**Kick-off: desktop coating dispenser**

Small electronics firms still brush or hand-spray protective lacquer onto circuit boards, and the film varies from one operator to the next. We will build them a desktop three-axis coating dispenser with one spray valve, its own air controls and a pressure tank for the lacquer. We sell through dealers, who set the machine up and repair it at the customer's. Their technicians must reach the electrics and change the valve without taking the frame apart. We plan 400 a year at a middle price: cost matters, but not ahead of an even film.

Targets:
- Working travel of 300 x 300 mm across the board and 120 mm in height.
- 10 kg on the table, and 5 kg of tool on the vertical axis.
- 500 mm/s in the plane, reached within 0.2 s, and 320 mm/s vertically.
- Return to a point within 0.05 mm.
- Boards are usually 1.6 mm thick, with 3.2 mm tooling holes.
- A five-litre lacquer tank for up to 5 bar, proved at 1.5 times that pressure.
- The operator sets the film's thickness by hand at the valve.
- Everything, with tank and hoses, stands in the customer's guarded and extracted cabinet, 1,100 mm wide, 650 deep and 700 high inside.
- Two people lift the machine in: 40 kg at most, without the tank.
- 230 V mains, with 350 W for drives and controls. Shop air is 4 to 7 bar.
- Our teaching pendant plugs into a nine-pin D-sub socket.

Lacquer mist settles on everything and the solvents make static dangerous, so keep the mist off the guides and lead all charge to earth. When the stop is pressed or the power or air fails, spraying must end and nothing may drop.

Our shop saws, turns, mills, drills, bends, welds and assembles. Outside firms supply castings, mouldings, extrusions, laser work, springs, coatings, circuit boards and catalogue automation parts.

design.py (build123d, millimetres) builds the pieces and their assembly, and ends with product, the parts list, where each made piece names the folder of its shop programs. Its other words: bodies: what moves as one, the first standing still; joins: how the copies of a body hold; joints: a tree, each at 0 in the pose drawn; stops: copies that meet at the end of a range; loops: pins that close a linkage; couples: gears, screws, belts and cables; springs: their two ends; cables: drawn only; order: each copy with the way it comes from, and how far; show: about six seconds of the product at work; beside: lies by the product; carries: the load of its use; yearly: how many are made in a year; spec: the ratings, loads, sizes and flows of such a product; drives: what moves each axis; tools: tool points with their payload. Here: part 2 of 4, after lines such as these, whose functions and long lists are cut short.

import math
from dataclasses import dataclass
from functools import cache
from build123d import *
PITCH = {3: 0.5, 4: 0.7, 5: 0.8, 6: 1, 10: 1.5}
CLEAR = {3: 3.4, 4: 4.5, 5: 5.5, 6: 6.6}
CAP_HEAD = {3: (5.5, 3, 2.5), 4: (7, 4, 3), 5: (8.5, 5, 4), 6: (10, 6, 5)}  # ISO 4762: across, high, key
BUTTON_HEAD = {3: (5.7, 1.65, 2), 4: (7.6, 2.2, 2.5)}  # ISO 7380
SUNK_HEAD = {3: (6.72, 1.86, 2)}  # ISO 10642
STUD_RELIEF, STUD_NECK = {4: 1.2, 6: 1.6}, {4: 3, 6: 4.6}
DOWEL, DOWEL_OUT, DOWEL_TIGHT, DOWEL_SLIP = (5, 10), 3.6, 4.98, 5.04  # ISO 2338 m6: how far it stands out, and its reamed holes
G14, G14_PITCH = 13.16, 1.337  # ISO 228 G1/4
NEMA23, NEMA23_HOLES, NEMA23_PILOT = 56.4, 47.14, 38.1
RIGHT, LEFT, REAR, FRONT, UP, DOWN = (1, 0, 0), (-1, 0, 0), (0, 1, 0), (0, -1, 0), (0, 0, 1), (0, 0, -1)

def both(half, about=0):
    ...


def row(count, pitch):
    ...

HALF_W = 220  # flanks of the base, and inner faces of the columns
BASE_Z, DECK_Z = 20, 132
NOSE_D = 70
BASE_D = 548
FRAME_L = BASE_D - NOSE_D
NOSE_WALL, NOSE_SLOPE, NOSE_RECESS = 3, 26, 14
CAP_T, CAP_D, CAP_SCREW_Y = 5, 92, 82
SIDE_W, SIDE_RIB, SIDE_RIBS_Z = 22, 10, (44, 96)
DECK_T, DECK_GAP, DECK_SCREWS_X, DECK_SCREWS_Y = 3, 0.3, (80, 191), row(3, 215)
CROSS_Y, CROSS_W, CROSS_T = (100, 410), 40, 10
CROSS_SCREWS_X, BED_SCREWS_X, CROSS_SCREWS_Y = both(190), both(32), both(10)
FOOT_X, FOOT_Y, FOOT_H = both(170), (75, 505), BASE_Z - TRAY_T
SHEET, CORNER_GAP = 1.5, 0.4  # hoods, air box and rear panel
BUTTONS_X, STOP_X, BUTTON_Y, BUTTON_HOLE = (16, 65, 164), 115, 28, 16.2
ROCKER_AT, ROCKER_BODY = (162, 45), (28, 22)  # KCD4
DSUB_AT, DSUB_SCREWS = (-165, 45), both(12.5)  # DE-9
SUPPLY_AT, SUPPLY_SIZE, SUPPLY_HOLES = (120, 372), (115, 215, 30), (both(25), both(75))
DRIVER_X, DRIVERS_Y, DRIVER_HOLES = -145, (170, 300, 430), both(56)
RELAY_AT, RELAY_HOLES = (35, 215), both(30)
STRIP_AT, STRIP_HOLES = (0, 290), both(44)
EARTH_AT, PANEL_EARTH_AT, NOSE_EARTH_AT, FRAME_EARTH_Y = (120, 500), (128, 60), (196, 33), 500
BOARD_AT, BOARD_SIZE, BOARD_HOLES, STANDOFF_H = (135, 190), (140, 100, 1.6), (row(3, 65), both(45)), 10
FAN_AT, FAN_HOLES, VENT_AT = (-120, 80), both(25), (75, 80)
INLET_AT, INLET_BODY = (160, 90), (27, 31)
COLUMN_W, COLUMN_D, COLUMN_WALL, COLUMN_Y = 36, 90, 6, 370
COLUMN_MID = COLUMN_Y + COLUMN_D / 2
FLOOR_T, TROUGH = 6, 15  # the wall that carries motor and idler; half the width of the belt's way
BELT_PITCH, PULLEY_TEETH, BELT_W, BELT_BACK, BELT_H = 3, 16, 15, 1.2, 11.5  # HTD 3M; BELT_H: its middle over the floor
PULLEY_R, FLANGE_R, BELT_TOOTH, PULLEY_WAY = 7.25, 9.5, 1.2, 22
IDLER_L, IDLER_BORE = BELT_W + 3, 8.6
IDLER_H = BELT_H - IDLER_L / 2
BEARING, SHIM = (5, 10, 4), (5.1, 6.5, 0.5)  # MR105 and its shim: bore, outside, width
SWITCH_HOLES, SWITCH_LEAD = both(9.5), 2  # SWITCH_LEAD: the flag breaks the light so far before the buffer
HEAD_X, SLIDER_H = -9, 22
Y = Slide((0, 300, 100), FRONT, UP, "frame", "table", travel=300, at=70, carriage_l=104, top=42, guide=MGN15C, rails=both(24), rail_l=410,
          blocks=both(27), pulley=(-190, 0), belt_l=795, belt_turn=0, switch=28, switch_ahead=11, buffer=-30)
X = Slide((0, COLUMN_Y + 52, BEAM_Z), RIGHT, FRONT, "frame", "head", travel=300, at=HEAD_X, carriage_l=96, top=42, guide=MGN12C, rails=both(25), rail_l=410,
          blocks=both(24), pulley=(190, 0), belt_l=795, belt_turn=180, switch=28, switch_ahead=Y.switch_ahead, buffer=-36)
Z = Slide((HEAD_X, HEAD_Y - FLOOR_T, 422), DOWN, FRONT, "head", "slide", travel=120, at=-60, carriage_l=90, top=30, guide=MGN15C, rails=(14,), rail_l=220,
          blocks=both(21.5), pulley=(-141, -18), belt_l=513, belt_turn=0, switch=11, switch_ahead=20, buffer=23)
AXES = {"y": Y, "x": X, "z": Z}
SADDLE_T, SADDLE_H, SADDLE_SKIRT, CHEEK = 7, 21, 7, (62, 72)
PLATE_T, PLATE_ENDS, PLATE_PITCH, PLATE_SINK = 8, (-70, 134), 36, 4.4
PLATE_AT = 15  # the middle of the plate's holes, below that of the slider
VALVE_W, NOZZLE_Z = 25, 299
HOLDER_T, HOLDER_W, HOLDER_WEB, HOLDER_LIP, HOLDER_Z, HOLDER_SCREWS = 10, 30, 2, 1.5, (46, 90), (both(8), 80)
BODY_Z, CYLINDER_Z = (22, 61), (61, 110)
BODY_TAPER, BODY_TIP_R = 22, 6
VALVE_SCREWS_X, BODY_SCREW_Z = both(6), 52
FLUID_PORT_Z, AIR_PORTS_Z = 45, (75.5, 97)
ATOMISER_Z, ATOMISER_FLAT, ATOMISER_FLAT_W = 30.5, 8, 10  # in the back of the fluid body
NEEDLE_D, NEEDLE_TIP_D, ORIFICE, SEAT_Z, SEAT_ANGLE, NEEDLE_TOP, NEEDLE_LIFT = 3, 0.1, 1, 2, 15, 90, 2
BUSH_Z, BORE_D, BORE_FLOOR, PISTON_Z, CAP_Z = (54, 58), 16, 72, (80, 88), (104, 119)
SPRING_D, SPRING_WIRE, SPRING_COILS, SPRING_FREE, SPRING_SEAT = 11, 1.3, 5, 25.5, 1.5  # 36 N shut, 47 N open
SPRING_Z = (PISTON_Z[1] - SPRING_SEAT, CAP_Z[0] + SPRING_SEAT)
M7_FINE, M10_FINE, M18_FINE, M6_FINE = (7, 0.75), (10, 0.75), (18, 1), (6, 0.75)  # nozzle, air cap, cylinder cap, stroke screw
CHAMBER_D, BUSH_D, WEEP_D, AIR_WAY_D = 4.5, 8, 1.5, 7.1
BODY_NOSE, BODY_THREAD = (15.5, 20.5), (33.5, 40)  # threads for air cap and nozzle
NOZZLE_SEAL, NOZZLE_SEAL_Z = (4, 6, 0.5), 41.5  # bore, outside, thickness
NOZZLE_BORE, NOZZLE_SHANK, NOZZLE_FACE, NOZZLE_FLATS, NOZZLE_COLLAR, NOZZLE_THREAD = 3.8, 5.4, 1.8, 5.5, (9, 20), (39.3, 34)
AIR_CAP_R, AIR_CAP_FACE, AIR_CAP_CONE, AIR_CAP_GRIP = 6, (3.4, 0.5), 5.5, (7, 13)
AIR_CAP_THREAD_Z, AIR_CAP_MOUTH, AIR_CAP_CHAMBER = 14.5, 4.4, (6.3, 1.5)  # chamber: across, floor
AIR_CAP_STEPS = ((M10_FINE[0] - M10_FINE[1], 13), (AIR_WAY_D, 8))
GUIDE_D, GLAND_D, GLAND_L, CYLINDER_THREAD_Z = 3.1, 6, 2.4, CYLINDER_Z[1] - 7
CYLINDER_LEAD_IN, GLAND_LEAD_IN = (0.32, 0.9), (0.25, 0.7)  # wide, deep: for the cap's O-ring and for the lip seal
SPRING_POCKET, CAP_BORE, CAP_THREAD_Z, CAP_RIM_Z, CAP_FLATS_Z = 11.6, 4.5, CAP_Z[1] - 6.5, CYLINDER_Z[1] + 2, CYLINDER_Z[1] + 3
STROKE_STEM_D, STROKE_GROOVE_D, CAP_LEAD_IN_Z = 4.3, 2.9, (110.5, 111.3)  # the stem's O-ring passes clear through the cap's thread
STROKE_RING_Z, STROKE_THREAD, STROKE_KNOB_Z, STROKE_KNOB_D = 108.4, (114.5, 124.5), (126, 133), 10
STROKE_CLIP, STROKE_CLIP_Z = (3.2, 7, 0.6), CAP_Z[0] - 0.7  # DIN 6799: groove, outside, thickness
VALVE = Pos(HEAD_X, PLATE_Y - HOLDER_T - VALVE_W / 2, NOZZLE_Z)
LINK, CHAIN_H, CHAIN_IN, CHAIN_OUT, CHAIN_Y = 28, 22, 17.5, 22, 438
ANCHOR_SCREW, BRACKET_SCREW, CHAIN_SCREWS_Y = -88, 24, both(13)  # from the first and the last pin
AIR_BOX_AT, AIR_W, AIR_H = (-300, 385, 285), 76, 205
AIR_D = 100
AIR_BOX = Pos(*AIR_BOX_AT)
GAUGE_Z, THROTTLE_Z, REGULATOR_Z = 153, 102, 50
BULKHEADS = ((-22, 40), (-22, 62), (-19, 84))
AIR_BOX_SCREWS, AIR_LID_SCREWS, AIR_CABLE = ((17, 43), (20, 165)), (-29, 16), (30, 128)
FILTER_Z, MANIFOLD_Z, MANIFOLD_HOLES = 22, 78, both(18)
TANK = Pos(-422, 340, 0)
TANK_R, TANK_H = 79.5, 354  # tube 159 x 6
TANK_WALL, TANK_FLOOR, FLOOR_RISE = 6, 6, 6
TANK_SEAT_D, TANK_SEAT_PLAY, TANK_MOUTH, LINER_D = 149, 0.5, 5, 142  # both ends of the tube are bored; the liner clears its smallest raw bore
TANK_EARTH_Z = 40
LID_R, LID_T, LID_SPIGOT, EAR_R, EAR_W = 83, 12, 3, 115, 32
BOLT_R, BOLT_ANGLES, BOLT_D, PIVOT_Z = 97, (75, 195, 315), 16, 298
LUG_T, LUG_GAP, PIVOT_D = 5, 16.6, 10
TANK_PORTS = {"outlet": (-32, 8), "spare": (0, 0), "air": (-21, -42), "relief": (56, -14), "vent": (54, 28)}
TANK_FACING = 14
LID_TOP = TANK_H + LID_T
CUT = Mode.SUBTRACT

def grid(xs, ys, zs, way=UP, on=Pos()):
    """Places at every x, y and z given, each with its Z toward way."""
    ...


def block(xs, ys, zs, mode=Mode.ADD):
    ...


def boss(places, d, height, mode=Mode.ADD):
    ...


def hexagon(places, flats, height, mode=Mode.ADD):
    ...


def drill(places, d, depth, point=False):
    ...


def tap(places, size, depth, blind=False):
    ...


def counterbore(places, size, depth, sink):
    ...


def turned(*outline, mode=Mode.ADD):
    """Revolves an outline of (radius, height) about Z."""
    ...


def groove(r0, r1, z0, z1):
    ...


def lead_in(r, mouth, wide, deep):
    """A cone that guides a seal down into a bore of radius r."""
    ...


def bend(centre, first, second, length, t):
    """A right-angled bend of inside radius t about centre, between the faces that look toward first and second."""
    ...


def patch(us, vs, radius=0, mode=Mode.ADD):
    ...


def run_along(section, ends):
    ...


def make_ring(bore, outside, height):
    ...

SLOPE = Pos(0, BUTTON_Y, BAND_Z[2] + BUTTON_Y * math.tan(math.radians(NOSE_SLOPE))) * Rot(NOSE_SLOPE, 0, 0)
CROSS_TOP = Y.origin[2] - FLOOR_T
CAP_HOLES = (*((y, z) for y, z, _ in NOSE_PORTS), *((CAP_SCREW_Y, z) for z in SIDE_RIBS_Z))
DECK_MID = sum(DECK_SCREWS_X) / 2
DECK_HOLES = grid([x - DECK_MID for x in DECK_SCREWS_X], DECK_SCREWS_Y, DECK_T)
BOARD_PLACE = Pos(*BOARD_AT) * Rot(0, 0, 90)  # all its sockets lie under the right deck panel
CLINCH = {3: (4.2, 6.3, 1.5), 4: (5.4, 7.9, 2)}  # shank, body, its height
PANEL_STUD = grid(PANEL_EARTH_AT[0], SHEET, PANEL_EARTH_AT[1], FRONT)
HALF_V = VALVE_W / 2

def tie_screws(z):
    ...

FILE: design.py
def make_valve_holder():
    """Stays on the plate, and sets the valve upright between its lips; the atomising tube runs down its groove."""
    with BuildPart() as holder:
        block(both(HOLDER_W / 2), (-HOLDER_LIP, HOLDER_T), HOLDER_Z)
        block(both(HALF_V + 0.15), (-HOLDER_LIP, 0), HOLDER_Z, CUT)
        block(both(2.5), (HOLDER_WEB, HOLDER_T), HOLDER_Z, CUT)
        drill(grid(VALVE_SCREWS_X, 0, BODY_SCREW_Z, FRONT), CLEAR[3], HOLDER_T)
        counterbore(grid(HOLDER_SCREWS[0], 0, HOLDER_SCREWS[1], FRONT), 4, HOLDER_T, PLATE_SINK)
    return holder.part


def make_fluid_body():
    """Lacquer comes in above the nozzle's thread, and atomising air below it, to run down round the nozzle to the cap."""
    (low, top), (nose, relief), r = BODY_Z, BODY_NOSE, M10_FINE[0] / 2
    with BuildPart() as body:
        block(both(HALF_V), both(HALF_V), BODY_Z)
        turned((0, low), (BODY_TIP_R, low), (BODY_TIP_R + (top - low) * math.tan(math.radians(BODY_TAPER)), top), (0, top), mode=Mode.INTERSECT)
        turned((0, nose), (r - 0.5, nose), (r, nose + 0.5), (r, relief), (r - 0.5, relief), (r - 0.5, low), (0, low))
        for d, end in ((CHAMBER_D, top), (M7_FINE[0] - M7_FINE[1], NOZZLE_SEAL_Z), (M7_FINE[0], BODY_THREAD[1]), (AIR_WAY_D, BODY_THREAD[0])):
            drill(grid(0, 0, nose, DOWN), d, end - nose)
        drill([Pos(0, 0, BUSH_Z[0])], GLAND_D, GLAND_L)
        lead_in(GLAND_D / 2, BUSH_Z[0], *GLAND_LEAD_IN)
        turned((0, BUSH_Z[0]), (BUSH_D / 2, BUSH_Z[0]), (BUSH_D / 2, top - 0.4), (BUSH_D / 2 + 0.4, top), (0, top), mode=CUT)
        port = grid(-HALF_V, 0, FLUID_PORT_Z, LEFT)
        tap(port, 5, 6)
        drill(port, 4.2, HALF_V)
        block(both(HALF_V), (ATOMISER_FLAT, HALF_V), both(ATOMISER_FLAT_W / 2, ATOMISER_Z), CUT)
        tap(grid(0, ATOMISER_FLAT, ATOMISER_Z, REAR), 5, ATOMISER_FLAT)
        drill(grid(HALF_V, 0, sum(BUSH_Z) / 2, RIGHT), WEEP_D, HALF_V)
        drill(grid(VALVE_SCREWS_X, -HALF_V, BODY_SCREW_Z, FRONT), CLEAR[3], VALVE_W)
        tap(tie_screws(top), 3, 6.8, blind=True)
    return body.part


def make_gland_bush():
    """Backs the lacquer seal below it and the air seal above; what passes either leaves by its cross hole and the body's weep hole."""
    length = BUSH_Z[1] - BUSH_Z[0]
    with BuildPart() as bush:
        add(make_ring(GUIDE_D, BUSH_D - 0.1, length - 0.2))
        groove(3.3, BUSH_D / 2, *both(0.9, length / 2))
        drill(grid(BUSH_D / 2, 0, length / 2, RIGHT), WEEP_D, BUSH_D / 2)
    return bush.part


def make_air_cylinder():
    (low, top), spigot, r, thread, seat = CYLINDER_Z, BUSH_Z[1], BORE_D / 2, CYLINDER_THREAD_Z, M18_FINE[0] / 2 + 0.2
    with BuildPart() as cylinder:
        block(both(HALF_V), both(HALF_V), CYLINDER_Z)
        turned((0, spigot), (3.65, spigot), (3.95, spigot + 0.3), (3.95, low), (0, low))
        turned((0, BORE_FLOOR), (r, BORE_FLOOR), (r, AIR_PORTS_Z[1] - 5), (8.5, AIR_PORTS_Z[1] - 3.5), (8.5, thread), (9, thread), (9, top - 2), (seat, top - 2), (seat, top), (0, top), mode=CUT)
        lead_in(seat, top, *CYLINDER_LEAD_IN)
        boss([Pos(0, 0, spigot)], GUIDE_D, BORE_FLOOR - spigot, CUT)
        boss([Pos(0, 0, spigot)], GLAND_D, GLAND_L, CUT)
        tap(grid(-HALF_V, 0, AIR_PORTS_Z, LEFT), 5, 6)
        drill(tie_screws(top), CLEAR[3], top - low)
    return cylinder.part


PISTON_RING_Z = PISTON_Z[0] + 3.2


def make_piston():
    (low, top), r = PISTON_Z, BORE_D / 2 - 0.05
    with BuildPart() as piston:
        turned((1.5, low), (r - 0.4, low), (r, low + 0.4), (r, top), (SPRING_POCKET / 2, top), (SPRING_POCKET / 2, SPRING_Z[0]), (1.5, SPRING_Z[0]))
        groove(6.25, r, *both(1.3, PISTON_RING_Z))
    return piston.part


NEEDLE_POINT = [(r, SEAT_Z + (r - ORIFICE / 2) / math.tan(math.radians(SEAT_ANGLE))) for r in (NEEDLE_TIP_D / 2, 0.3, 0.4, NEEDLE_D / 2)]
NEEDLE_GROUND = [*NEEDLE_POINT[1:], (NEEDLE_D / 2, PISTON_Z[0] - 1)]  # the tip is turned to size, and the grinding runs out into it


def make_needle(stock=0.0):
    """Hardened and ground, and lapped into its nozzle. One slender cone meters the lacquer; its sharp point leads it back into the orifice from full lift."""
    r = NEEDLE_D / 2
    with BuildPart() as needle:
        turned((0, NEEDLE_POINT[0][1]), *NEEDLE_POINT[:2], *((radius + stock, z) for radius, z in NEEDLE_GROUND[1:]),
               (r, PISTON_Z[0] - 0.5), (r, NEEDLE_TOP - 0.4), (r - 0.4, NEEDLE_TOP), (0, NEEDLE_TOP))
    return needle.part


def make_nozzle():
    """Screws into the fluid body against a PTFE washer. Its collar centres the air cap, and the air passes the collar's spanner flats.
    The bore's floor is flat, so that the seat is the orifice's own round edge."""
    (low, high), (top, relief), end = NOZZLE_COLLAR, NOZZLE_THREAD, NOZZLE_SEAL_Z - NOZZLE_SEAL[2]
    r, shank, face, bore = M7_FINE[0] / 2, NOZZLE_SHANK / 2, NOZZLE_FACE / 2, NOZZLE_BORE / 2
    with BuildPart() as nozzle:
        turned((ORIFICE / 2, 0), (face, 0), (shank, shank - face), (shank, low), (r - 0.3, low), (r, low + 0.3), (r, top - 0.5), (r - 0.5, top), (r - 0.5, end),
               (bore, end), (bore, SEAT_Z), (ORIFICE / 2, SEAT_Z))
        groove(shank, r, high, relief)
        for side in both(1):
            block((side * NOZZLE_FLATS / 2, side * r), both(r), NOZZLE_COLLAR, CUT)
    return nozzle.part


def make_air_cap():
    """Screws by its knurled band onto the fluid body's nose, up to the shoulder; it has no port, and may stop at any angle."""
    top, mouth, r, (low, high), (chamber, floor) = BODY_Z[0], AIR_CAP_MOUTH / 2, AIR_CAP_R, AIR_CAP_GRIP, AIR_CAP_CHAMBER
    with BuildPart() as cap:
        turned((mouth, AIR_CAP_FACE[1]), AIR_CAP_FACE, (r, AIR_CAP_CONE), (r, low), (r + 0.5, low), (r + 0.5, high), (r, high), (r, top), (mouth, top))
        drill([Pos(0, 0, top)], chamber, top - floor, point=True)
        for d, end in (*AIR_CAP_STEPS, (M10_FINE[0], AIR_CAP_THREAD_Z)):
            drill([Pos(0, 0, top)], d, top - end)
    return cap.part


def make_cylinder_cap():
    (low, top), seat, (throat, mouth), core = CAP_Z, CYLINDER_Z[1], CAP_LEAD_IN_Z, M6_FINE[0] - M6_FINE[1]
    with BuildPart() as cap:
        turned((CAP_BORE / 2, low), (8.4, low), (9, low + 0.6), (9, seat - 2), (8, seat - 2), (8, seat), (10.5, seat), (10.5, CAP_RIM_Z), (6, CAP_RIM_Z), (6, top), (CAP_BORE / 2, top))
        boss([Pos(0, 0, low)], SPRING_POCKET, SPRING_SEAT, CUT)
        drill([Pos(0, 0, top)], core, top - mouth)
        lead_in(CAP_BORE / 2, mouth, (core - CAP_BORE) / 2, mouth - throat)
        drill([Pos(0, 0, top)], M6_FINE[0], top - CAP_THREAD_Z)
        for side in both(1):
            block((side * 5, side * 7), both(6), (CAP_FLATS_Z, top), CUT)
    return cap.part


def make_stroke_screw():
    """Limits the needle's lift, and so sets the film's thickness. A clip under the cap stops it before its O-ring leaves the bore."""
    tip, (start, end), (neck, top), knob = NEEDLE_TOP + NEEDLE_LIFT, STROKE_THREAD, STROKE_KNOB_Z, STROKE_KNOB_D / 2
    stem = STROKE_STEM_D / 2
    with BuildPart() as screw:
        turned((0, tip), (stem - 0.4, tip), (stem, tip + 0.4), (stem, start), (2.5, start), (3, start + 0.5), (3, end), (2.5, end), (2.5, neck), (knob, neck), (knob, top - 0.5), (knob - 0.5, top), (0, top))
        groove(STROKE_GROOVE_D / 2, 3, *both(0.7, STROKE_RING_Z))
        groove(STROKE_CLIP[0] / 2, 3, STROKE_CLIP_Z, STROKE_CLIP_Z + STROKE_CLIP[2] + 0.05)
    return screw.part


def make_closing_spring():
    return make_ring(SPRING_D - 2 * SPRING_WIRE, SPRING_D, SPRING_Z[1] - SPRING_Z[0])


# ================================================================ air box
AIR_LID_HOLES = grid(*AIR_LID_SCREWS, AIR_H) + grid(AIR_LID_SCREWS[0], (AIR_LID_SCREWS[1], AIR_D - AIR_LID_SCREWS[1]), 0, DOWN)


def make_air_box():
    """A tray that is open to the left. Its corners have bend reliefs"""
    t, half = SHEET, AIR_W / 2
    fold, rim = half - 2 * t, -half
    with BuildPart() as box:
        block((half - t, half), (2 * t, AIR_D - 2 * t), (2 * t, AIR_H - 2 * t))
        for side, y, z in ((-1, 0, 0), (1, AIR_D, AIR_H)):
            bend((fold, y - side * 2 * t, AIR_H / 2), RIGHT, (0, side, 0), AIR_H - 6 * t, t)
            block((rim, fold), (y, y - side * t), (3 * t, AIR_H - 3 * t))
            block((rim, fold - t), (y, y - side * t), (0, AIR_H))
            bend((fold, AIR_D / 2, z - side * 2 * t), RIGHT, (0, 0, side), AIR_D - 6 * t, t)
            block((rim, fold), (3 * t, AIR_D - 3 * t), (z, z - side * t))
            block((rim, fold - t), (t + CORNER_GAP, AIR_D - t - CORNER_GAP), (z, z - side * t))
        for z, d in ((GAUGE_Z, 40.4), (THROTTLE_Z, 12.4), (REGULATOR_Z, 30.4)):
            drill(grid(0, 0, z, FRONT), d, t)
        drill([Pos(x, y, AIR_H) for x, y in BULKHEADS] + grid(0, AIR_D, FILTER_Z, REAR), 12.4, t)
        drill(grid(MANIFOLD_HOLES, AIR_D, MANIFOLD_Z, REAR) + AIR_LID_HOLES, 3.8, t)
        drill(grid(half, *AIR_BOX_SCREWS, RIGHT), CLEAR[4], t)
        drill(grid(half, *AIR_CABLE, RIGHT), 10, t)
    return box.part


def make_air_box_lid():
    t, face, gap = SHEET, -AIR_W / 2, SHEET + CORNER_GAP
    with BuildPart() as lid:
        block((face, face + t), (gap, AIR_D - gap), (3 * t, AIR_H - 3 * t))
        for side, z, end in ((-1, t, AIR_D - gap), (1, AIR_H - t, 28)):
            bend((face + 2 * t, (gap + end) / 2, z - side * 2 * t), LEFT, (0, 0, side), end - gap, t)
            block((face + 2 * t, face + 15), (gap, end), (z, z - side * t))
        drill(AIR_LID_HOLES, CLINCH[3][0], 2 * t)
    return lid.part


# ================================================================ pressure tank
TANK_IN = TANK_R - TANK_WALL
SPIGOT_R = (TANK_SEAT_D - TANK_SEAT_PLAY) / 2
LID_RING, LID_GROOVE, LID_GROOVE_W = (146, 3), 2.3, 3.7  # the O-ring is stretched over the spigot, and so stays with the lid
PIVOT_HALF = LUG_GAP / 2 + LUG_T
SPLIT_PIN_HOLE, SPLIT_PIN_AT = 2.5, 2 * PIVOT_HALF + 2  # ISO 1234
BOLT_RELIEF = 3
BOLT_THREAD = (TANK_H - BOLT_RELIEF - PIVOT_Z, LID_TOP + 10 - PIVOT_Z)
DIP_TUBE = (8, 1, 358)  # across, wall, long


def make_tank_shell():
    with BuildPart() as shell:
        add(make_ring(2 * TANK_IN, 2 * TANK_R, TANK_H))
        drill(grid(0, 0, TANK_H), TANK_SEAT_D, TANK_MOUTH)
        drill(grid(0, 0, 0, DOWN), TANK_SEAT_D, FLOOR_RISE + TANK_FLOOR)
    return shell.part


def make_tank_bottom():
    with BuildPart() as bottom:
        boss([Pos()], 2 * SPIGOT_R, TANK_FLOOR)
    return bottom.part


def make_tank_lug():
    root = math.sqrt(TANK_R**2 - (LUG_GAP / 2) ** 2) - BOLT_R
    with BuildPart() as lug:
        with BuildSketch(Plane.XZ) as outline:
            Polygon((root, -13), (9, -13), (16, 12), (root, 12), align=None)
            fillet(outline.vertices().filter_by(lambda v: v.X > 0), 3)
            Circle(PIVOT_D / 2 + 0.2, mode=CUT)
        extrude(amount=LUG_T / 2, both=True)
    return lug.part


def make_tank_lid():
    with BuildPart() as lid:
        with BuildSketch() as outline:
            Circle(LID_R)
            with Locations(*(Rot(0, 0, angle) for angle in BOLT_ANGLES)):
                patch((0, EAR_R), both(EAR_W / 2), 6)
                patch((BOLT_R - 6.5, EAR_R + 10), both(5.75), 5.5, CUT)
            fillet(outline.vertices().filter_by(lambda v: abs(math.hypot(v.X, v.Y) - LID_R) < 0.01 and abs(v.Y) > 0.01), 6)
        extrude(amount=LID_T)
        turned((0, -LID_SPIGOT), (SPIGOT_R, -LID_SPIGOT), (SPIGOT_R, 0), (0, 0))
        groove(SPIGOT_R, SPIGOT_R + LID_GROOVE_W, 0, LID_GROOVE)
        tap([Pos(x, y, LID_T) for x, y in TANK_PORTS.values()], G14, LID_T + LID_SPIGOT)
    return lid.part


def make_swing_bolt():
    r, (shoulder, top) = BOLT_D / 2, BOLT_THREAD
    with BuildPart() as bolt:
        turned((0, -11), (r - 1, -11), (r, -10), (r, shoulder - 1), (r - 1, shoulder), (4, shoulder), (4, shoulder + BOLT_RELIEF), (5, shoulder + BOLT_RELIEF), (5, top - 1), (4, top), (0, top))
        drill(grid(0, r, 0, REAR), PIVOT_D + 0.2, BOLT_D)
    return bolt.part


def make_pivot_pin():
    r, grip = PIVOT_D / 2, 2 * PIVOT_HALF
    with BuildPart() as pin:
        turned((0, -3), (r + 1.5, -3), (r + 2, -2.5), (r + 2, 0), (r, 0), (r, grip + 6), (r - 1, grip + 7), (0, grip + 7))
        drill(grid(0, r, SPLIT_PIN_AT, REAR), SPLIT_PIN_HOLE, PIVOT_D)
    return pin.part


def make_dip_tube():
    d, wall, length = DIP_TUBE
    return make_ring(d - 2 * wall, d, length)


def make_controller_board():
    with BuildPart() as board:
        block(both(BOARD_SIZE[0] / 2), both(BOARD_SIZE[1] / 2), (0, BOARD_SIZE[2]))
        drill(grid(*BOARD_HOLES, BOARD_SIZE[2]), 3.2, BOARD_SIZE[2])
    return board.part


# ================================================================ bought parts
@cache
def make_screw(standard):
    kind, size = standard.split()
    d, length = map(int, size[1:].split("x"))
    across, high, key = {"ISO4762": CAP_HEAD, "ISO7380": BUTTON_HEAD, "ISO10642": SUNK_HEAD}.get(kind, {d: (d, d, d / 2)})[d]
    r, rim = d / 2, across / 2
    head = {"ISO4762": [(r, 0), (rim, 0), (rim, 0.9 * high), (0.9 * rim, high), (0, high)],
            "ISO7380": [(r, 0), (rim, 0), (rim, 0.2 * high), (0.8 * rim, 0.65 * high), (0.45 * rim, high), (0, high)],
            "ISO10642": [(r, -high), (rim, 0), (0, 0)],
            "ISO4026": [(r, 0), (0, 0)]}[kind]
    with BuildPart() as screw:
        turned((0, -length), (0.77 * r, -length), (r, 0.24 * r - length), *head)
        hexagon([Pos(0, 0, head[-1][1])], key, -0.55 * high, CUT)
    return screw.part


@cache
def make_nut(d, flats, height):
    with BuildPart() as nut:
        hexagon([Pos()], flats, height)
        boss([Pos()], d, height, CUT)
    return nut.part


@cache
def make_clinch_nut(size):
    shank, body, high = CLINCH[size]
    with BuildPart() as nut:
        turned((size / 2, -0.9), (shank / 2, -0.9), (shank / 2, 0), (body / 2, 0), (body / 2, high), (size / 2, high))
    return nut.part


def make_dowel(length):
    with BuildPart() as dowel:
        boss([Pos()], DOWEL[0], length)
        chamfer(dowel.edges().filter_by(GeomType.CIRCLE), 0.5)
    return dowel.part


def make_split_pin():
    reach = PIVOT_D / 2 + 0.5
    with BuildPart() as pin:
        boss([Pos(0, 0, -reach - 0.5)], SPLIT_PIN_HOLE - 0.2, 2 * reach + 1.5)
        with Locations((0, 0, reach + 3)):
            Torus(2.4, 0.7, rotation=(90, 0, 0))
        boss([Pos(0, 0, -reach) * Rot(0, splay, 0) for splay in both(35, 180)], 1.4, 14)
    return pin.part


def make_earth_stud():
    with BuildPart() as stud:
        boss([Pos()], 4, 12)
    return stud.part


def make_weld_stud():
    with BuildPart() as stud:
        boss([Pos()], 6, 1)
        boss([Pos()], 4, 13)
    return stud.part


BOND_TAG_T, BOND_BARREL = 0.5, (7, 0, 7)


def make_bond_tag():
    with BuildPart() as tag:
        with BuildSketch(), Locations((BOND_BARREL[0] / 2, 0)):
            SlotCenterToCenter(BOND_BARREL[0], 5.5)
        extrude(amount=BOND_TAG_T)
        boss([Pos(BOND_BARREL[0], 0)], 3.4, BOND_BARREL[2])
        boss([Pos()], 3.2, BOND_TAG_T, CUT)
    return tag.part


def make_hose_tie():
    with BuildPart() as tie:
        add(make_ring(BUNDLE_D, BUNDLE_D + 2, 3.6))
        block((BUNDLE_D / 2 + 0.5, BUNDLE_D / 2 + 5), both(2.5), (-1, 4.6))
    return tie.part


def make_earth_tag():
    with BuildPart() as tag:
        block(both(4.5), both(14), (0, 1))
        boss(grid(0, both(11), 1), 4, 8)
        drill(grid(0, 0, 1), 4.3, 1)
    return tag.part


def make_o_ring(bore, cord):
    with BuildPart() as ring:
        Torus((bore + cord) / 2, cord / 2)
    return ring.part


def make_lip_seal():
    r, rim, length = NEEDLE_D / 2, GLAND_D / 2, GLAND_L - 0.2
    with BuildPart() as seal:
        turned((r, 0), (r, -length), (rim, -length), (rim, 0))
        groove(r + 0.45, rim - 0.45, -length, -0.8)
    return seal.part


def make_bearing_ring(seat, race):
    width = BEARING[2]
    with BuildPart() as ring:
        turned((seat / 2, 0), (race / 2, 0), (race / 2, width / 2 - 0.8), (race / 2 - 0.4, width / 2), (race / 2, width / 2 + 0.8), (race / 2, width), (seat / 2, width))
    return ring.part


def make_e_clip(seat, outside, thickness):
    with BuildPart() as clip:
        add(make_ring(seat, outside, thickness))
        block((0, outside), both(0.42 * seat), (0, 1), CUT)
    return clip.part


def make_grommet(hole, bore, wall=SHEET):
    r, lip = hole / 2, hole / 2 + 2
    with BuildPart() as grommet:
        turned((bore / 2, 1.5), (lip, 1.5), (lip, 0), (r, 0), (r, -wall), (r + 0.8, -wall), (r - 0.5, -wall - 1.5), (bore / 2, -wall - 1.5))
    return grommet.part


FOOT_WEB = 9


def make_foot():
    with BuildPart() as foot:
        turned((6, 0), (14.5, 0), (16, 1.5), (19.5, FOOT_H), (2.2, FOOT_H), (2.2, FOOT_H - FOOT_WEB), (6, FOOT_H - FOOT_WEB))
    return foot.part


RAIL_SINK = 4.5


def rail_section(guide, play=0.0):
    half = guide.width / 2 + play
    with BuildSketch() as section:
        patch(both(half), (0, guide.height + 6 * play))
        for side in both(1):
            patch((side * (half - 1), side * (half + 1)), both(1 - play, guide.height - 2.5), mode=CUT)
    return section.sketch


def make_rail(axis):
    with BuildPart() as rail:
        run_along(rail_section(axis.guide), both(axis.rail_l / 2))
        holes = grid(axis.rail_holes, 0, axis.guide.height)
        drill(holes, 3.5, axis.guide.height)
        drill(holes, 6, RAIL_SINK)
    return rail.part


def make_rail_block(guide):
    length, width, clear = guide.block
    with BuildPart() as runner:
        block(both(length / 2 - 6.5), both(width / 2), (clear, guide.overall))
        block(both(length / 2), both(width / 2 - 0.3), (clear + 0.2, guide.overall - 0.4))  # ball returns and wipers
        extrude(Plane.YZ * rail_section(guide, 0.025), length, both=True, mode=CUT)
        drill(grid(*guide.holes, guide.overall), 3, 4)
    return runner.part


SHAFT_L, SHAFT_D, SHAFT_FLAT, SHAFT_TAIL = 25, 8, 0.5, 20
MOTOR_L, Z_MOTOR_L, ROTOR_D, MOTOR_FLANGE, MOTOR_LEAD = 56, 76, 38, 5, (31, 0, -18)
BRAKE_D, BRAKE_L = 52, 39
HUB_R, HUB_END, SET_SCREW_L, SET_SCREW_TURNS = 9, -3.5, 5, (Rot(0, 0, 0), Rot(0, 0, 90))


def rotor_outline(length, play=0.0):
    r, rim = SHAFT_D / 2 + play / 8, ROTOR_D / 2 + play
    return [(0, 3 - length - play), (r, 3 - length - play), (r, 10 - length - play / 2), (rim, 10 - length - play / 2), (rim, play / 2 - 9), (r, play / 2 - 9), (r, SHAFT_L), (0, SHAFT_L)]


def make_stepper(length, braked):
    with BuildPart() as motor:
        with BuildSketch():
            RectangleRounded(NEMA23, NEMA23, 4)
        extrude(amount=-length)
        with BuildSketch(Plane.XY.offset(-MOTOR_FLANGE)):
            with GridLocations(NEMA23, NEMA23, 2, 2):
                RectangleRounded(19.5, 19.5, 5)
        extrude(amount=-length, mode=CUT)
        boss([Pos()], NEMA23_PILOT, 1.6)
        if braked:
            drill([Pos()], SHAFT_D + 0.05, length)
        else:
            block((0, MOTOR_LEAD[0]), both(7), both(4, MOTOR_LEAD[2]))  # keyed socket for the windings
        drill(grid(both(NEMA23_HOLES / 2), both(NEMA23_HOLES / 2), 0), 5.3, MOTOR_FLANGE)
        turned(*rotor_outline(length, play=0.2), mode=CUT)
    return motor.part


def make_brake():
    with BuildPart() as brake:
        boss([Pos(0, 0, -BRAKE_L)], BRAKE_D, BRAKE_L)
        block((-BRAKE_D / 2 - 10, 0), both(7), (-21, -10))  # keyed socket for windings and brake
        drill([Pos()], SHAFT_D + 0.6, SHAFT_TAIL + 1)
    return brake.part


def make_rotor(length, braked):
    with BuildPart() as rotor:
        turned(*rotor_outline(length))
        if braked:
            boss([Pos(0, 0, -length - SHAFT_TAIL)], SHAFT_D, SHAFT_TAIL + 5)
        with Locations(*SET_SCREW_TURNS):
            block((SHAFT_D / 2 - SHAFT_FLAT, SHAFT_D), both(SHAFT_D), (3, SHAFT_L), CUT)
    return rotor.part


def set_screws(r):
    return [grid(r, 0, (HUB_END + IDLER_H) / 2, RIGHT, turn)[0] for turn in SET_SCREW_TURNS]


def toothed_wheel():
    """The rim of pulley and idler, between two flanges."""
    low, high = IDLER_H + 1, IDLER_H + IDLER_L - 1
    boss([Pos(0, 0, IDLER_H)], 2 * FLANGE_R, IDLER_L)
    groove(PULLEY_R, FLANGE_R, low, high)
    boss([Pos(0, 0, low) * place for place in PolarLocations(PULLEY_R - 0.3, PULLEY_TEETH).locations], 1.8, high - low, CUT)


def make_pulley():
    with BuildPart() as pulley:
        toothed_wheel()
        boss([Pos(0, 0, HUB_END)], 2 * HUB_R, IDLER_H - HUB_END)
        boss([Pos(0, 0, HUB_END)], SHAFT_D, SHAFT_L, CUT)
        drill(set_screws(HUB_R), 3, HUB_R)
    return pulley.part


def make_idler():
    with BuildPart() as idler:
        toothed_wheel()
        boss([Pos(0, 0, IDLER_H)], IDLER_BORE, IDLER_L, CUT)
        drill(grid(0, 0, IDLER_H, DOWN) + grid(0, 0, IDLER_H + IDLER_L), *BEARING[1:])
    return idler.part


def make_belt(axis):
    with BuildPart() as belt:
        with BuildSketch(Plane.XY.offset(BELT_H)):
            with Locations((axis.span / 2, 0)):
                SlotCenterToCenter(axis.span, 2 * (PULLEY_R + BELT_BACK))
                SlotCenterToCenter(axis.span, 2 * PULLEY_R, mode=CUT)
        extrude(amount=BELT_W / 2, both=True)
    return belt.part


SWITCH_HALF, SWITCH_BASE, SWITCH_H = 12.25, 3.2, 20


def make_home_switch():
    with BuildPart() as switch:
        block(both(3.2), both(SWITCH_HALF), (0, SWITCH_BASE))
        block(both(3.2), both(6), (0, SWITCH_H))
        block(both(3.2), both(1.6), (SWITCH_H - 10, SWITCH_H), CUT)
        drill(grid(0, SWITCH_HOLES, SWITCH_BASE), 3.3, SWITCH_BASE)
    return switch.part


def chain_cheeks(pin, to, inner):
    """A link's two side plates from a pin to the link's middle: the inner pair carries studs, the outer pair their holes."""
    half = CHAIN_H / 2
    start, thick = (CHAIN_IN, 2.3) if inner else (CHAIN_OUT - 2, 2)
    for side in both(1):
        centre = grid(pin, side * start, 0, (0, side, 0))
        block((pin, to), (side * start, side * (start + thick)), both(half))
        boss(centre, CHAIN_H, thick)
        boss(centre, 6, CHAIN_OUT - CHAIN_IN) if inner else boss(centre, 6.2, thick, CUT)


CHEEK_R = CHAIN_H / 2 + 0.5


def make_chain_link():
    with BuildPart() as link:
        for side in both(1):
            block((CHEEK_R, LINK - 9), both(CHAIN_IN), (side * (CHAIN_H / 2 - 2), side * CHAIN_H / 2))
            block((CHEEK_R, LINK - CHEEK_R), (side * CHAIN_IN, side * CHAIN_OUT), both(CHAIN_H / 2))
            block((8.5, CHEEK_R), both(CHAIN_IN - 0.4), (side * (CHAIN_H / 2 - 2), side * CHAIN_H / 2))
        chain_cheeks(0, CHEEK_R, inner=False)
        chain_cheeks(LINK, LINK - CHEEK_R, inner=True)
    return link.part


BRACKET_FLOOR = 4.5


def make_chain_anchor():
    half, tip = CHAIN_H / 2, ANCHOR_SCREW - 7
    with BuildPart() as anchor:
        with BuildSketch(Plane.XZ):
            Polygon((tip, -half), (-CHEEK_R, -half), (-CHEEK_R, half), (tip + 24, half), (tip, 0), align=None)
        extrude(amount=CHAIN_OUT, both=True)
        block((tip, 0), both(CHAIN_IN), (BRACKET_FLOOR - half, half), CUT)
        block((tip + 18, 0), both(CHAIN_IN), both(half), CUT)
        chain_cheeks(0, -CHEEK_R, inner=True)
        drill(grid(ANCHOR_SCREW, CHAIN_SCREWS_Y, 0), 3.5, half)
    return anchor.part


def make_chain_bracket():
    half = CHAIN_H / 2
    with BuildPart() as bracket:
        block((CHEEK_R, BRACKET_SCREW + 7), both(CHAIN_OUT), both(half))
        block((0, BRACKET_SCREW + 7), both(CHAIN_IN), (BRACKET_FLOOR - half, half), CUT)
        chain_cheeks(0, CHEEK_R, inner=False)
        drill(grid(BRACKET_SCREW, CHAIN_SCREWS_Y, 0), 3, half)
    return bracket.part


SUPPLY_TERMINALS = {"L": 45, "N": 35.5, "PE": 26, "0 V drives": 7, "0 V logic": -2.5, "24 V logic": -21.5, "24 V drives": -31}
SUPPLY_TERMINAL_AT, UNIT_FLANGE = (-100, 16), 4


def make_power_supply():
    wide, long, high = SUPPLY_SIZE
    y, z = SUPPLY_TERMINAL_AT
    with BuildPart() as supply:
        block(both(wide / 2), both(long / 2), (0, high))
        block(both(wide / 2 - 2), (-long / 2, y + 9), (z - 2, high), CUT)
        boss(grid(tuple(SUPPLY_TERMINALS.values()), y, z - 2), 7, 2)
        with BuildSketch(Plane.XY.offset(high)):
            with Locations(*grid(0, row(8, 7), 0, on=Pos(0, 50))):
                SlotOverall(54, 3.5)
        extrude(amount=-2, mode=CUT)
        drill(grid(*SUPPLY_HOLES, 0, DOWN), 4, 5)
    return supply.part


DRIVER_PLUG_X, DRIVER_PLUG_Z, DRIVER_PLUGS = 34, 24, {"signal": -30, "power": 8, "motor": 30}


def make_stepper_driver():
    with BuildPart() as driver:
        block(both(37.75), both(59), (0, UNIT_FLANGE))
        block((-37.75, 28), both(50), (0, 34))
        for y, half in zip(DRIVER_PLUGS.values(), (15, 6, 11)):
            block(both(6, DRIVER_PLUG_X), both(half, y), (12, DRIVER_PLUG_Z))
        for x in row(6, 8):
            block(both(1.5, x - 6), both(38), (32, 34), CUT)
        drill(grid(0, DRIVER_HOLES, UNIT_FLANGE), 3.8, UNIT_FLANGE)
    return driver.part


RELAY_TABS, RELAY_H = (both(17), both(9)), 38


def make_relay():
    with BuildPart() as relay:
        block(both(34), both(8), (0, UNIT_FLANGE))
        block(both(25), both(16.5), (0, RELAY_H - 4))
        boss(grid(*RELAY_TABS, RELAY_H - 4), 7, 4)
        drill(grid(RELAY_HOLES, 0, UNIT_FLANGE), 3.8, UNIT_FLANGE)
    return relay.part


STRIP_POLES, STRIP_H = row(8, 9.5), 16


def make_terminal_strip():
    with BuildPart() as strip:
        block(both(10), both(48), (0, UNIT_FLANGE))
        block(both(10), both(39), (0, STRIP_H - 2))
        boss(grid(0, STRIP_POLES, STRIP_H - 2), 7, 2)
        drill(grid(0, STRIP_HOLES, UNIT_FLANGE), 3.8, UNIT_FLANGE)
    return strip.part


FAN_T = 20


def make_fan():
    with BuildPart() as fan:
        with BuildSketch():
            RectangleRounded(60, 60, 4)
            Circle(28.5, mode=CUT)
            Circle(12)
        extrude(amount=FAN_T)
        with Locations((0, 0, FAN_T / 2)), PolarLocations(19, 7):
            Box(17, 14, 1, rotation=(50, 0, 0))
        with Locations((0, 0, FAN_T - 1)), PolarLocations(20, 4):
            Box(19, 3, 2)
        drill(grid(FAN_HOLES, FAN_HOLES, FAN_T), 4.4, FAN_T)
    return fan.part


def snap_in_body(size, depth, wall, radius):
    with BuildSketch() as outline:
        RectangleRounded(*size, radius)
    extrude(outline.sketch, -depth)
    half = size[0] / 2
    with BuildSketch(Plane.XZ) as barbs:
        Polygon((-half, -wall - 6), (half, -wall - 6), (half + 0.7, -wall), (-half - 0.7, -wall), align=None)
    extrude(barbs.sketch, 4, both=True)


INLET_D, INLET_TABS = 30, {"L": (-8, 6), "N": (8, 6), "PE": (0, -8)}


def make_mains_inlet():
    with BuildPart() as inlet:
        block(both(15.5), both(17.5), (0, 2))
        snap_in_body(INLET_BODY, INLET_D - 8, SHEET, 1)
        block(both(12), (-13, 4), (-14, 2), CUT)
        block(both(10), (7, 14), (1, 2), CUT)
        for x, y in ((-7, -3), (7, -3), (0, -7)):
            block(both(1, x), both(2, y), (-14, -1))
        for x, y in INLET_TABS.values():
            block(both(2.4, x), both(1, y), (-INLET_D, -20))
    return inlet.part


ROCKER_D, ROCKER_TABS = 28, (both(7), both(5.5))


def make_power_switch():
    with BuildPart() as switch:
        block(both(16), both(12.5), (0, 2.5))
        chamfer(switch.edges().group_by(Axis.Z)[-1], 1)
        snap_in_body(ROCKER_BODY, ROCKER_D - 8, NOSE_WALL, 2.2)
        block(both(11), both(8.5), (-2, 2.5), CUT)
        with Locations(*grid(*ROCKER_TABS, 4 - ROCKER_D)):
            Box(2, 6.3, 8)
    return switch.part


def make_power_rocker():
    with BuildPart() as rocker:
        with BuildSketch(Plane.XZ):
            Polygon((-11, -2), (11, -2), (11, 7), (0, 4), (-11, 3), align=None)
        extrude(amount=8.5, both=True)
    return rocker.part


def d_shape(wide, high, radius):
    with BuildSketch() as shape:
        Trapezoid(wide, high, 80, rotation=180)
        fillet(shape.vertices(), radius)
    return shape.sketch

def make_pendant_socket():
    with BuildPart() as shell:
        with BuildSketch():
            RectangleRounded(30.8, 12.5, 2)
        extrude(amount=1)
        extrude(d_shape(18.6, 9.6, 2.6), 6.5)
        extrude(d_shape(17.4, 8.6, 2.1), 6.5, mode=CUT)
        drill(grid(DSUB_SCREWS, 0, 1), 3.3, 1)
    return shell.part


def make_pendant_socket_insert():
    with BuildPart() as insert:
        extrude(Pos(0, 0, -9) * d_shape(17.4, 8.6, 2.1), 15.7)
        drill(grid(row(5, 2.77), 1.42, 6.7) + grid(row(4, 2.77), -1.42, 6.7), 1.2, 5)
    return insert.part


def make_jack_screw():
    with BuildPart() as screw:
        hexagon([Pos()], 4.75, 5)
        boss([Pos(0, 0, -6)], 3, 6)
        drill([Pos(0, 0, 5)], 2.8, 4)
    return screw.part


BUTTON_D = 26


def make_push_button():
    with BuildPart() as button:
        turned((0, -BUTTON_D), (6.5, -BUTTON_D), (6.5, -16), (8, -16), (8, 0), (10, 0), (10, 1), (8.5, 2.2), (7, 2.2), (7, 1), (6.6, 1), (6.6, 2.6), (0, 2.6))
    return button.part


def make_stop_button():
    with BuildPart() as body:
        turned((0, -BUTTON_D), (7, -BUTTON_D), (7, -14), (8, -14), (8, 0), (11.5, 0), (11.5, 8), (10.5, 9), (4, 9), (4, 2), (0, 2))
    return body.part


def make_stop_button_head():
    with BuildPart() as head:
        turned((0, 5), (4, 5), (4, 9), (10, 9), (10, 11), (14, 12), (14, 22), (0, 22))
        fillet(head.edges().filter_by(GeomType.CIRCLE).sort_by(Axis.Z)[-1], 4)
    return head.part


DIAL_R, DIAL_Z, GAUGE_PORT = 18.5, 2.5, (0, -12, -35)


def make_gauge_case(in_panel):
    stem = [(20, -20), (5, -20), (5, -40), (0, -40)] if in_panel else [(21, -14), (6, -16), (6, -22), (4.85, -22), (4.85, -29), (0, -29)]
    with BuildPart() as case:
        turned((0, DIAL_Z), (DIAL_R, DIAL_Z), (DIAL_R, 7), (20.5, 7), (22, 5), (22, 0), (stem[0][0], 0), *stem)
        if in_panel:
            boss(grid(*GAUGE_PORT, REAR), 9, 12)
    return case.part


def make_gauge_dial():
    with BuildPart() as dial:
        boss([Pos(0, 0, DIAL_Z)], 2 * DIAL_R, 1)
        with BuildSketch(Plane.XY.offset(DIAL_Z + 1)):
            with PolarLocations(15, 11, -45, 270, endpoint=True):
                Rectangle(3.5, 0.6)
        extrude(amount=-0.3, mode=CUT)
    return dial.part


def make_gauge_pointer():
    with BuildPart() as pointer:
        with BuildSketch(Plane.XY.offset(DIAL_Z + 1)):
            Polygon((-14, -0.4), (8, -1.2), (8, 1.2), (-14, 0.4), align=None, rotation=38)
            Circle(2.2)
        extrude(amount=1)
    return pointer.part


def make_gauge_window():
    with BuildPart() as window:
        boss([Pos(0, 0, 5.5)], 2 * DIAL_R, 1)
    return window.part


def make_knob(d, height, stem, flutes):
    with BuildPart() as knob:
        boss([Pos()], d, height)
        fillet(knob.edges().filter_by(GeomType.CIRCLE).sort_by(Axis.Z)[-1], d / 12)
        boss(PolarLocations(0.53 * d, flutes).locations, d / 10, height, CUT)
        boss([Pos()], stem, height / 2, CUT)
    return knob.part


REGULATOR_PORTS = {"in": (0, -28, -47), "out": (0, 28, -47), "gauge": (-27, 13, -34)}


def make_regulator():
    with BuildPart() as regulator:
        block(both(20), both(20), (-46, -20))
        turned((0, -20), (18, -20), (18, -SHEET), (15, -SHEET), (15, 6), (6, 6), (6, 16), (0, 16))
        boss(grid(0, -30, -34, REAR), 10, 60)
        boss(grid(-29, 0, -34, RIGHT), 8, 10)
        boss([Pos(REGULATOR_PORTS["in"]), Pos(REGULATOR_PORTS["out"])], 12, 19)
        boss(grid(*REGULATOR_PORTS["gauge"], FRONT), 10, 18)
    return regulator.part


THROTTLE_PORTS = (both(16), 12, -45)


def make_throttle():
    with BuildPart() as throttle:
        block(both(9), both(9), (-52, -SHEET))
        turned((0, -SHEET), (6, -SHEET), (6, 4), (2, 4), (2, 11), (0, 11))
        boss(grid(-18, 0, THROTTLE_PORTS[2], RIGHT), 7, 36)
        boss(grid(*THROTTLE_PORTS, FRONT), 9, 17)
    return throttle.part


BULKHEAD_ENDS = (-16, 9)


def make_bulkhead_fitting():
    with BuildPart() as fitting:
        hexagon([Pos()], 14, 3)
        turned((0, BULKHEAD_ENDS[0]), (6, BULKHEAD_ENDS[0]), (6, 6), (3.5, 6), (3.5, 7.5), (5, 7.5), (5, BULKHEAD_ENDS[1]), (0, BULKHEAD_ENDS[1]))
        drill([Pos(0, 0, BULKHEAD_ENDS[1])], 4.1, 30)
    return fitting.part


def make_air_filter():
    with BuildPart() as strainer:
        turned((3.05, -14), (6, -14), (6, 0), (12, 0), (12, 38), (7.5, 41), (7.5, 52), (4.05, 52), (4.05, 36), (3.05, 36))
    return strainer.part


MANIFOLD = AIR_BOX * Pos(0, AIR_D - SHEET, MANIFOLD_Z)
MANIFOLD_OUTLETS, MANIFOLD_INLET, MANIFOLD_PLUG = ((-16, -4, 16), -8, 42), (0, -27, 0), (8, -44, 58)


def make_valve_manifold():
    with BuildPart() as manifold:
        block(both(24), (-18, 0), (-12, 32))
        for x in both(10):
            block(both(9, x), (-40, -18), (10, 50))
            block(both(8, x), (-38, -20), (50, 70))
        block(both(16), (MANIFOLD_PLUG[1], -38), both(5, MANIFOLD_PLUG[2]))
        boss(grid(*MANIFOLD_OUTLETS, DOWN), 9, 10)
        boss(grid(*MANIFOLD_INLET, REAR), 12, 9)
        drill(grid(MANIFOLD_HOLES, 0, 0, REAR), 3, 6)
    return manifold.part


FLUID_ELBOW, AIR_ELBOW = (5, 6, 16, 14), (5, 4, 9, 10)  # thread, tube, stand-off, leg


def make_elbow(thread, tube, stand, leg):
    """A swivel elbow; its tube leaves along X."""
    body = tube + (6 if tube > 4 else 3.6)
    with BuildPart() as elbow:
        boss([Pos(0, 0, -0.7 * thread)], thread, 0.7 * thread)
        hexagon([Pos()], thread + tube - 2, 3.5)
        boss([Pos(0, 0, 3.5)], body - 2, stand - 3.5)
        boss(grid(-body / 2, 0, stand, RIGHT), body, leg + body / 2)
        drill([Pos(0, 0, stand)], thread / 2, stand + thread)
        drill(grid(leg, 0, stand, RIGHT), tube - 1.2, leg + 2)
    return elbow.part


def make_eye_nut():
    with BuildPart() as nut:
        turned((0, 0), (12, 0), (12, 3), (9, 11), (0, 11))
        with Locations((0, 0, 21)):
            Torus(17, 3.6, rotation=(90, 0, 0))
        boss([Pos()], 10, 14, CUT)
    return nut.part


NIPPLE_H, TANK_REGULATOR_HALF = 11, 18


def make_tank_fitting(flats, bore, *upper):
    """A G1/4 stud and hexagon, under a round part of the given outline."""
    with BuildPart() as fitting:
        hexagon([Pos()], flats, upper[0][1])
        boss([Pos(0, 0, -9)], G14, 9)
        turned((0, upper[0][1]), *upper, (0, upper[-1][1]))
        boss([Pos(0, 0, -9)], bore, upper[-1][1] + 9, CUT)
    return fitting.part


def make_blanking_plug():
    with BuildPart() as plug:
        hexagon([Pos()], 14, 5)
        boss([Pos(0, 0, -9)], G14, 9)
    return plug.part


def make_relief_valve():
    with BuildPart() as valve:
        add(make_tank_fitting(14, 4.2, (5.5, 6), (5.5, 19), (3, 21)))
        turned((0, 12), (2.5, 12), (2.5, 23), (4, 23), (4, 26), (0, 26))
    return valve.part


def make_vent_valve():
    with BuildPart() as valve:
        add(make_tank_fitting(15, 4.2, (6, 13), (6, 16)))
        boss(grid(-4, 0, 7, RIGHT), 6, 18)
    return valve.part


def make_vent_handle():
    with BuildPart() as handle:
        boss(grid(10, 0, 7, RIGHT), 11, 8)
        with BuildSketch(Plane.XZ):
            Polygon((16, 2), (30, 2), (31, 7), (16, 12), align=None)
        extrude(amount=2, both=True)
        boss(grid(10, 0, 7, RIGHT), 6, 4, CUT)
    return handle.part


TANK_GAUGE_DROP = -4


def make_tank_regulator():
    half = TANK_REGULATOR_HALF
    with BuildPart() as regulator:
        block(both(half), both(half), both(half))
        chamfer(regulator.edges().filter_by(Axis.X), 5)
        for d, reach in ((35, 22), (30, 29), (12, 45)):
            boss(grid(0, 0, 0, LEFT), d, reach)
        drill(grid(0, 0, half) + grid(0, 0, -half, DOWN), G14, 10)
        drill(grid(0, -half, TANK_GAUGE_DROP, FRONT), 9.7, 8)
    return regulator.part


def make_tank_liner():
    with BuildPart() as liner:
        boss([Pos()], LINER_D, TANK_H - FLOOR_RISE - TANK_FLOOR - LID_SPIGOT - 1)
        boss([Pos(0, 0, 1)], LINER_D - 2, TANK_H, CUT)
    return liner.part


# ================================================================ parts list: what each piece is, and the body and place of each copy
def on(body, *places, tag=""):
    return [(body, place, tag) for some in places for place in (some if isinstance(some, list) else [some])]


def fixed(*places, tag=""):
    return on("frame", *places, tag=tag)


def each_axis(role, places, keys="yxz"):
    return [copy for key in keys for copy in on(getattr(AXES[key], role) if role in ("fixed", "moving") else f"{key} {role}", places(AXES[key]), tag=key)]


def moved(place, places):
    return [place * p for p in places]


def male(d, pitch, z0, z1):
    return [{"male": True, "d": d, "pitch": pitch, "from": [0, 0, z0], "to": [0, 0, z1]}]


def stud_thread(size, length):
    return male(size, PITCH[size], -STUD_RELIEF[size], -length)


def female(d, pitch, places, depth):
    return [{"male": False, "d": d, "pitch": pitch, "from": list(p.position), "to": list((p * Pos(0, 0, -depth)).position)} for p in places]


def nut_thread(d, pitch, z0, z1):
    return female(d, pitch, [Pos(0, 0, z1)], z1 - z0)


def made(stock, copies, **more):
    return {"material": stock[0], "finish": stock[1], **more}, copies


def bought(name, material, finish, grams, copies, **more):
    return {"bought": name, "material": material, "finish": finish, "grams": grams, **more}, copies


def standard(name, copies, **more):
    return {"bought": name, **more}, copies


def screws(name, copies):
    return standard(name, copies, finish="stainless steel")


SILVER, GREY, DARK, BLACK = "#d9dadc anodised aluminium", "#d9dadc paint", "#2c353d paint", "black plastic"
PROFILE, PLATE, ALU_SHEET = ("aluminium 6063-T6", SILVER), ("aluminium 6061-T6", SILVER), ("aluminium 5052-H32", SILVER)
PAINTED, PLATED, TANK_STEEL = ("steel DC01", GREY), ("steel DC01", "zinc steel"), ("mild steel S235", DARK)
STAINLESS, ALLOY_STEEL = ("stainless steel 303", "stainless steel"), ("alloy steel 42CrMo4", "blackened steel")
RAIL_12, RAIL_15, RAIL_Z = (f"profile rail {block_type[:-1]} x {axis.rail_l} with two {block_type} blocks" for axis, block_type in ((X, "MGN12C"), (Y, "MGN15C"), (Z, "MGN15C")))
STEPPER = "stepper motor NEMA 23, 57 x 56, 1.8 deg, 1.2 N m, 2.8 A, shaft 8 mm, with socket"
BRAKED_STEPPER = "stepper motor NEMA 23, 57 x 76, 1.8 deg, 2.0 N m, 3 A, shaft 8 mm, with socket and power-off brake 24 V 5 W, 1.5 N m"
IDLER = "toothed idler HTD 3M, 16 teeth, with two ball bearings MR105-ZZ"
CHAIN, GAUGE = "drag chain 18 x 35 with a fixed and a pivoting end bracket", "pressure gauge 40 mm, 0 to 1 MPa"
ROCKER_NAME, STOP_NAME, SOCKET_NAME = "rocker switch KCD4, two-pole, 250 V 16 A", "emergency stop button 16 mm, latching, normally closed, 3 A", "D-sub socket DE-9"
REGULATOR, THROTTLE = "panel air regulator 0.05 to 0.7 MPa with push-in elbows", "panel needle valve with push-in elbows"
TANK_REGULATOR, VENT = "air regulator AR2000 G1/4", "mini ball valve G1/4"

TRAY, TRAY_TOP, REAR_PANEL = Pos(0, 0, FOOT_H), Pos(0, 0, BASE_Z), Pos(0, BASE_D)
DECKS = grid(both(DECK_MID), NOSE_D + FRAME_L / 2, DECK_Z - DECK_T)
COLUMNS = grid(both(HALF_W + COLUMN_W / 2), COLUMN_MID, 0)
TABLE, VALVE_PLATE = Y.carriage * Pos(0, 0, SADDLE_H), Z.carriage * Pos(PLATE_AT, 0, SLIDER_H)
BOARD = BOARD_PLACE * Pos(0, 0, FOOT_H + STANDOFF_H)
SUPPLY, RELAY, STRIP, EARTH = (TRAY_TOP * Pos(*at) for at in (SUPPLY_AT, RELAY_AT, STRIP_AT, EARTH_AT))
PANEL_EARTH = REAR_PANEL * PANEL_STUD[0] * Pos(0, 0, SHEET)
NOSE_EARTH = Pos(*NOSE_EARTH_AT, BASE_Z + NOSE_WALL) * Rot(0, 0, 90)
FRAME_EARTH = grid(HALF_W - SIDE_W, FRAME_EARTH_Y, SIDE_RIBS_Z[0], LEFT)[0] * Rot(0, 0, 90)
EARTHS = {"tray": EARTH, "panel": PANEL_EARTH, "nose": NOSE_EARTH, "side": FRAME_EARTH}
TANK_EARTH = grid(0, TANK_R, TANK_EARTH_Z, REAR, TANK)[0]
DRIVERS = dict(zip("xzy", grid(DRIVER_X, DRIVERS_Y, BASE_Z)))
FAN, INLET = grid(FAN_AT[0], BASE_D, FAN_AT[1], FRONT)[0], grid(INLET_AT[0], BASE_D + SHEET, INLET_AT[1], REAR)[0]
BUTTONS, STOP = grid(BUTTONS_X, 0, 0, on=SLOPE), SLOPE * Pos(STOP_X, 0)
BOX_GAUGE, BOX_THROTTLE, BOX_REGULATOR = grid(0, 0, (GAUGE_Z, THROTTLE_Z, REGULATOR_Z), FRONT, AIR_BOX)
BOX_OUTLETS, BOX_FILTER = [AIR_BOX * Pos(x, y, AIR_H) for x, y in BULKHEADS], grid(0, AIR_D, FILTER_Z, REAR, AIR_BOX)[0]
SWINGS = [TANK * Rot(0, 0, angle) * Pos(BOLT_R, 0, PIVOT_Z) for angle in BOLT_ANGLES]
PIVOTS = [p for swing in SWINGS for p in grid(0, PIVOT_HALF, 0, FRONT, swing)]
LID_PORTS = {name: TANK * Pos(x, y, LID_TOP) for name, (x, y) in TANK_PORTS.items()}
LID_REGULATOR = LID_PORTS["air"] * Pos(0, 0, NIPPLE_H + TANK_REGULATOR_HALF) * Rot(0, 0, TANK_FACING)
LID_GAUGE = grid(0, -TANK_REGULATOR_HALF - 22, TANK_GAUGE_DROP, FRONT, LID_REGULATOR)[0]
FLUID_INLET = grid(-HALF_V, 0, FLUID_PORT_Z, LEFT, VALVE)[0] * Rot(0, 0, -100)
AIR_INLETS = [p * Rot(0, 0, turn) for p, turn in zip(grid(-HALF_V, 0, AIR_PORTS_Z, LEFT, VALVE), (-165, -125))]
ATOMISER_INLET = grid(0, ATOMISER_FLAT, ATOMISER_Z, REAR, VALVE)[0] * Rot(0, 0, -90)
FRONT_TIE, VALVE_EARTH = (VALVE * place for place in tie_screws(CYLINDER_Z[1]))
OUTLET_H = 52

# The hoses swing from the top of the head to the valve as one bundle. Their bow toward the front holds the slack for the whole Z stroke
HOSE_ARC = (("head", (-54, 315, 627)), ("head", (-47, 235, 609)), ("slide", (-18, 180, 581)), ("slide", (13, 152, 542)), ("slide", (30, 145, 505)), ("slide", (29, 165, 461)), ("slide", (1, 215, 417)))
BUNDLE_D, HOSE_TIES = 11.6, (2, 4, 6)
BUNDLE_LINES = {"lacquer": (-2.9, 0), "atomise": (2.6, 0), "lift": (0.6, -3.8), "close": (0.6, 3.8), "bond": (4, 2.8)}  # across the bundle


def bundle_places():
    """Body and place of each point of the arc, with Z along the hoses and X toward the inside of the bow."""
    points = [Vector(point) for _, point in HOSE_ARC]
    middle = sum(points, Vector()) / len(points)
    places = []
    for (body, _), before, point, after in zip(HOSE_ARC, [points[0], *points], points, [*points[1:], points[-1]]):
        along = (after - before).normalized()
        places.append((body, Plane(point, along.cross(middle - point).cross(along), along).location))
    return places


BUNDLE = bundle_places()


def ends(axis, along, z=0):
    """A place at each end of an axis, its X pointing outward."""
    return [axis.frame * Pos(along[0], 0, z) * Rot(0, 0, 180), axis.frame * Pos(along[1], 0, z)]


def at_earths(height, tags=tuple(EARTHS), way=UP):
    return [copy for tag in tags for copy in fixed(grid(0, 0, height, way, EARTHS[tag]), tag=tag)]


def bearings(axis):
    return grid(0, 0, (IDLER_H, IDLER_H + IDLER_L - BEARING[2]), on=axis.idler)


def motor_face(axis):
    return axis.motor * Pos(0, 0, -FLOOR_T)


def rails(key, name, grams):
    return bought(name, "bearing steel", "steel", grams, each_axis("fixed", lambda a: grid(0, a.rails, a.seat, on=a.frame), key))


def rail_blocks(key, name, grams):
    guide = AXES[key].guide
    return bought(name, "bearing steel", "steel", grams, each_axis("moving", lambda a: grid(a.blocks, a.rails, -guide.overall, on=a.carriage), key),
                  threads=female(3, 0.5, grid(*guide.holes, guide.overall), 4))


def rail_screws(axis):
    return grid(axis.rail_holes, axis.rails, axis.seat + axis.guide.height - RAIL_SINK, on=axis.frame)


PARTS = {
    # base
    "Left side member": made(PROFILE, fixed(Pos(-HALF_W, 0))),
    "Right side member": made(PROFILE, fixed(Pos(HALF_W, 0))),
    "Cross member": made(PLATE, fixed(grid(0, CROSS_Y, CROSS_TOP - CROSS_T))),
    "Cross member screw": screws("ISO4762 M5x16", fixed(*(grid(CROSS_SCREWS_X, CROSS_SCREWS_Y, CROSS_TOP - CROSS_T, DOWN, Pos(0, y)) for y in CROSS_Y))),
    "Nose": made(PROFILE, fixed(Pos())),
    "Nose cap": made(ALU_SHEET, fixed(grid((-HALF_W - CAP_T, HALF_W), 0, 0))),
    "Nose cap screw": screws("ISO7380 M4x16", fixed(*(grid(side * (HALF_W + CAP_T), y, z, (side, 0, 0)) for side in both(1) for y, z in CAP_HOLES))),
    "Deck panel": made(ALU_SHEET, fixed(DECKS)),
    "Deck screw": screws("ISO10642 M3x8", fixed(*(moved(deck, DECK_HOLES) for deck in DECKS))),
    "Floor tray": made(PAINTED, fixed(TRAY)),
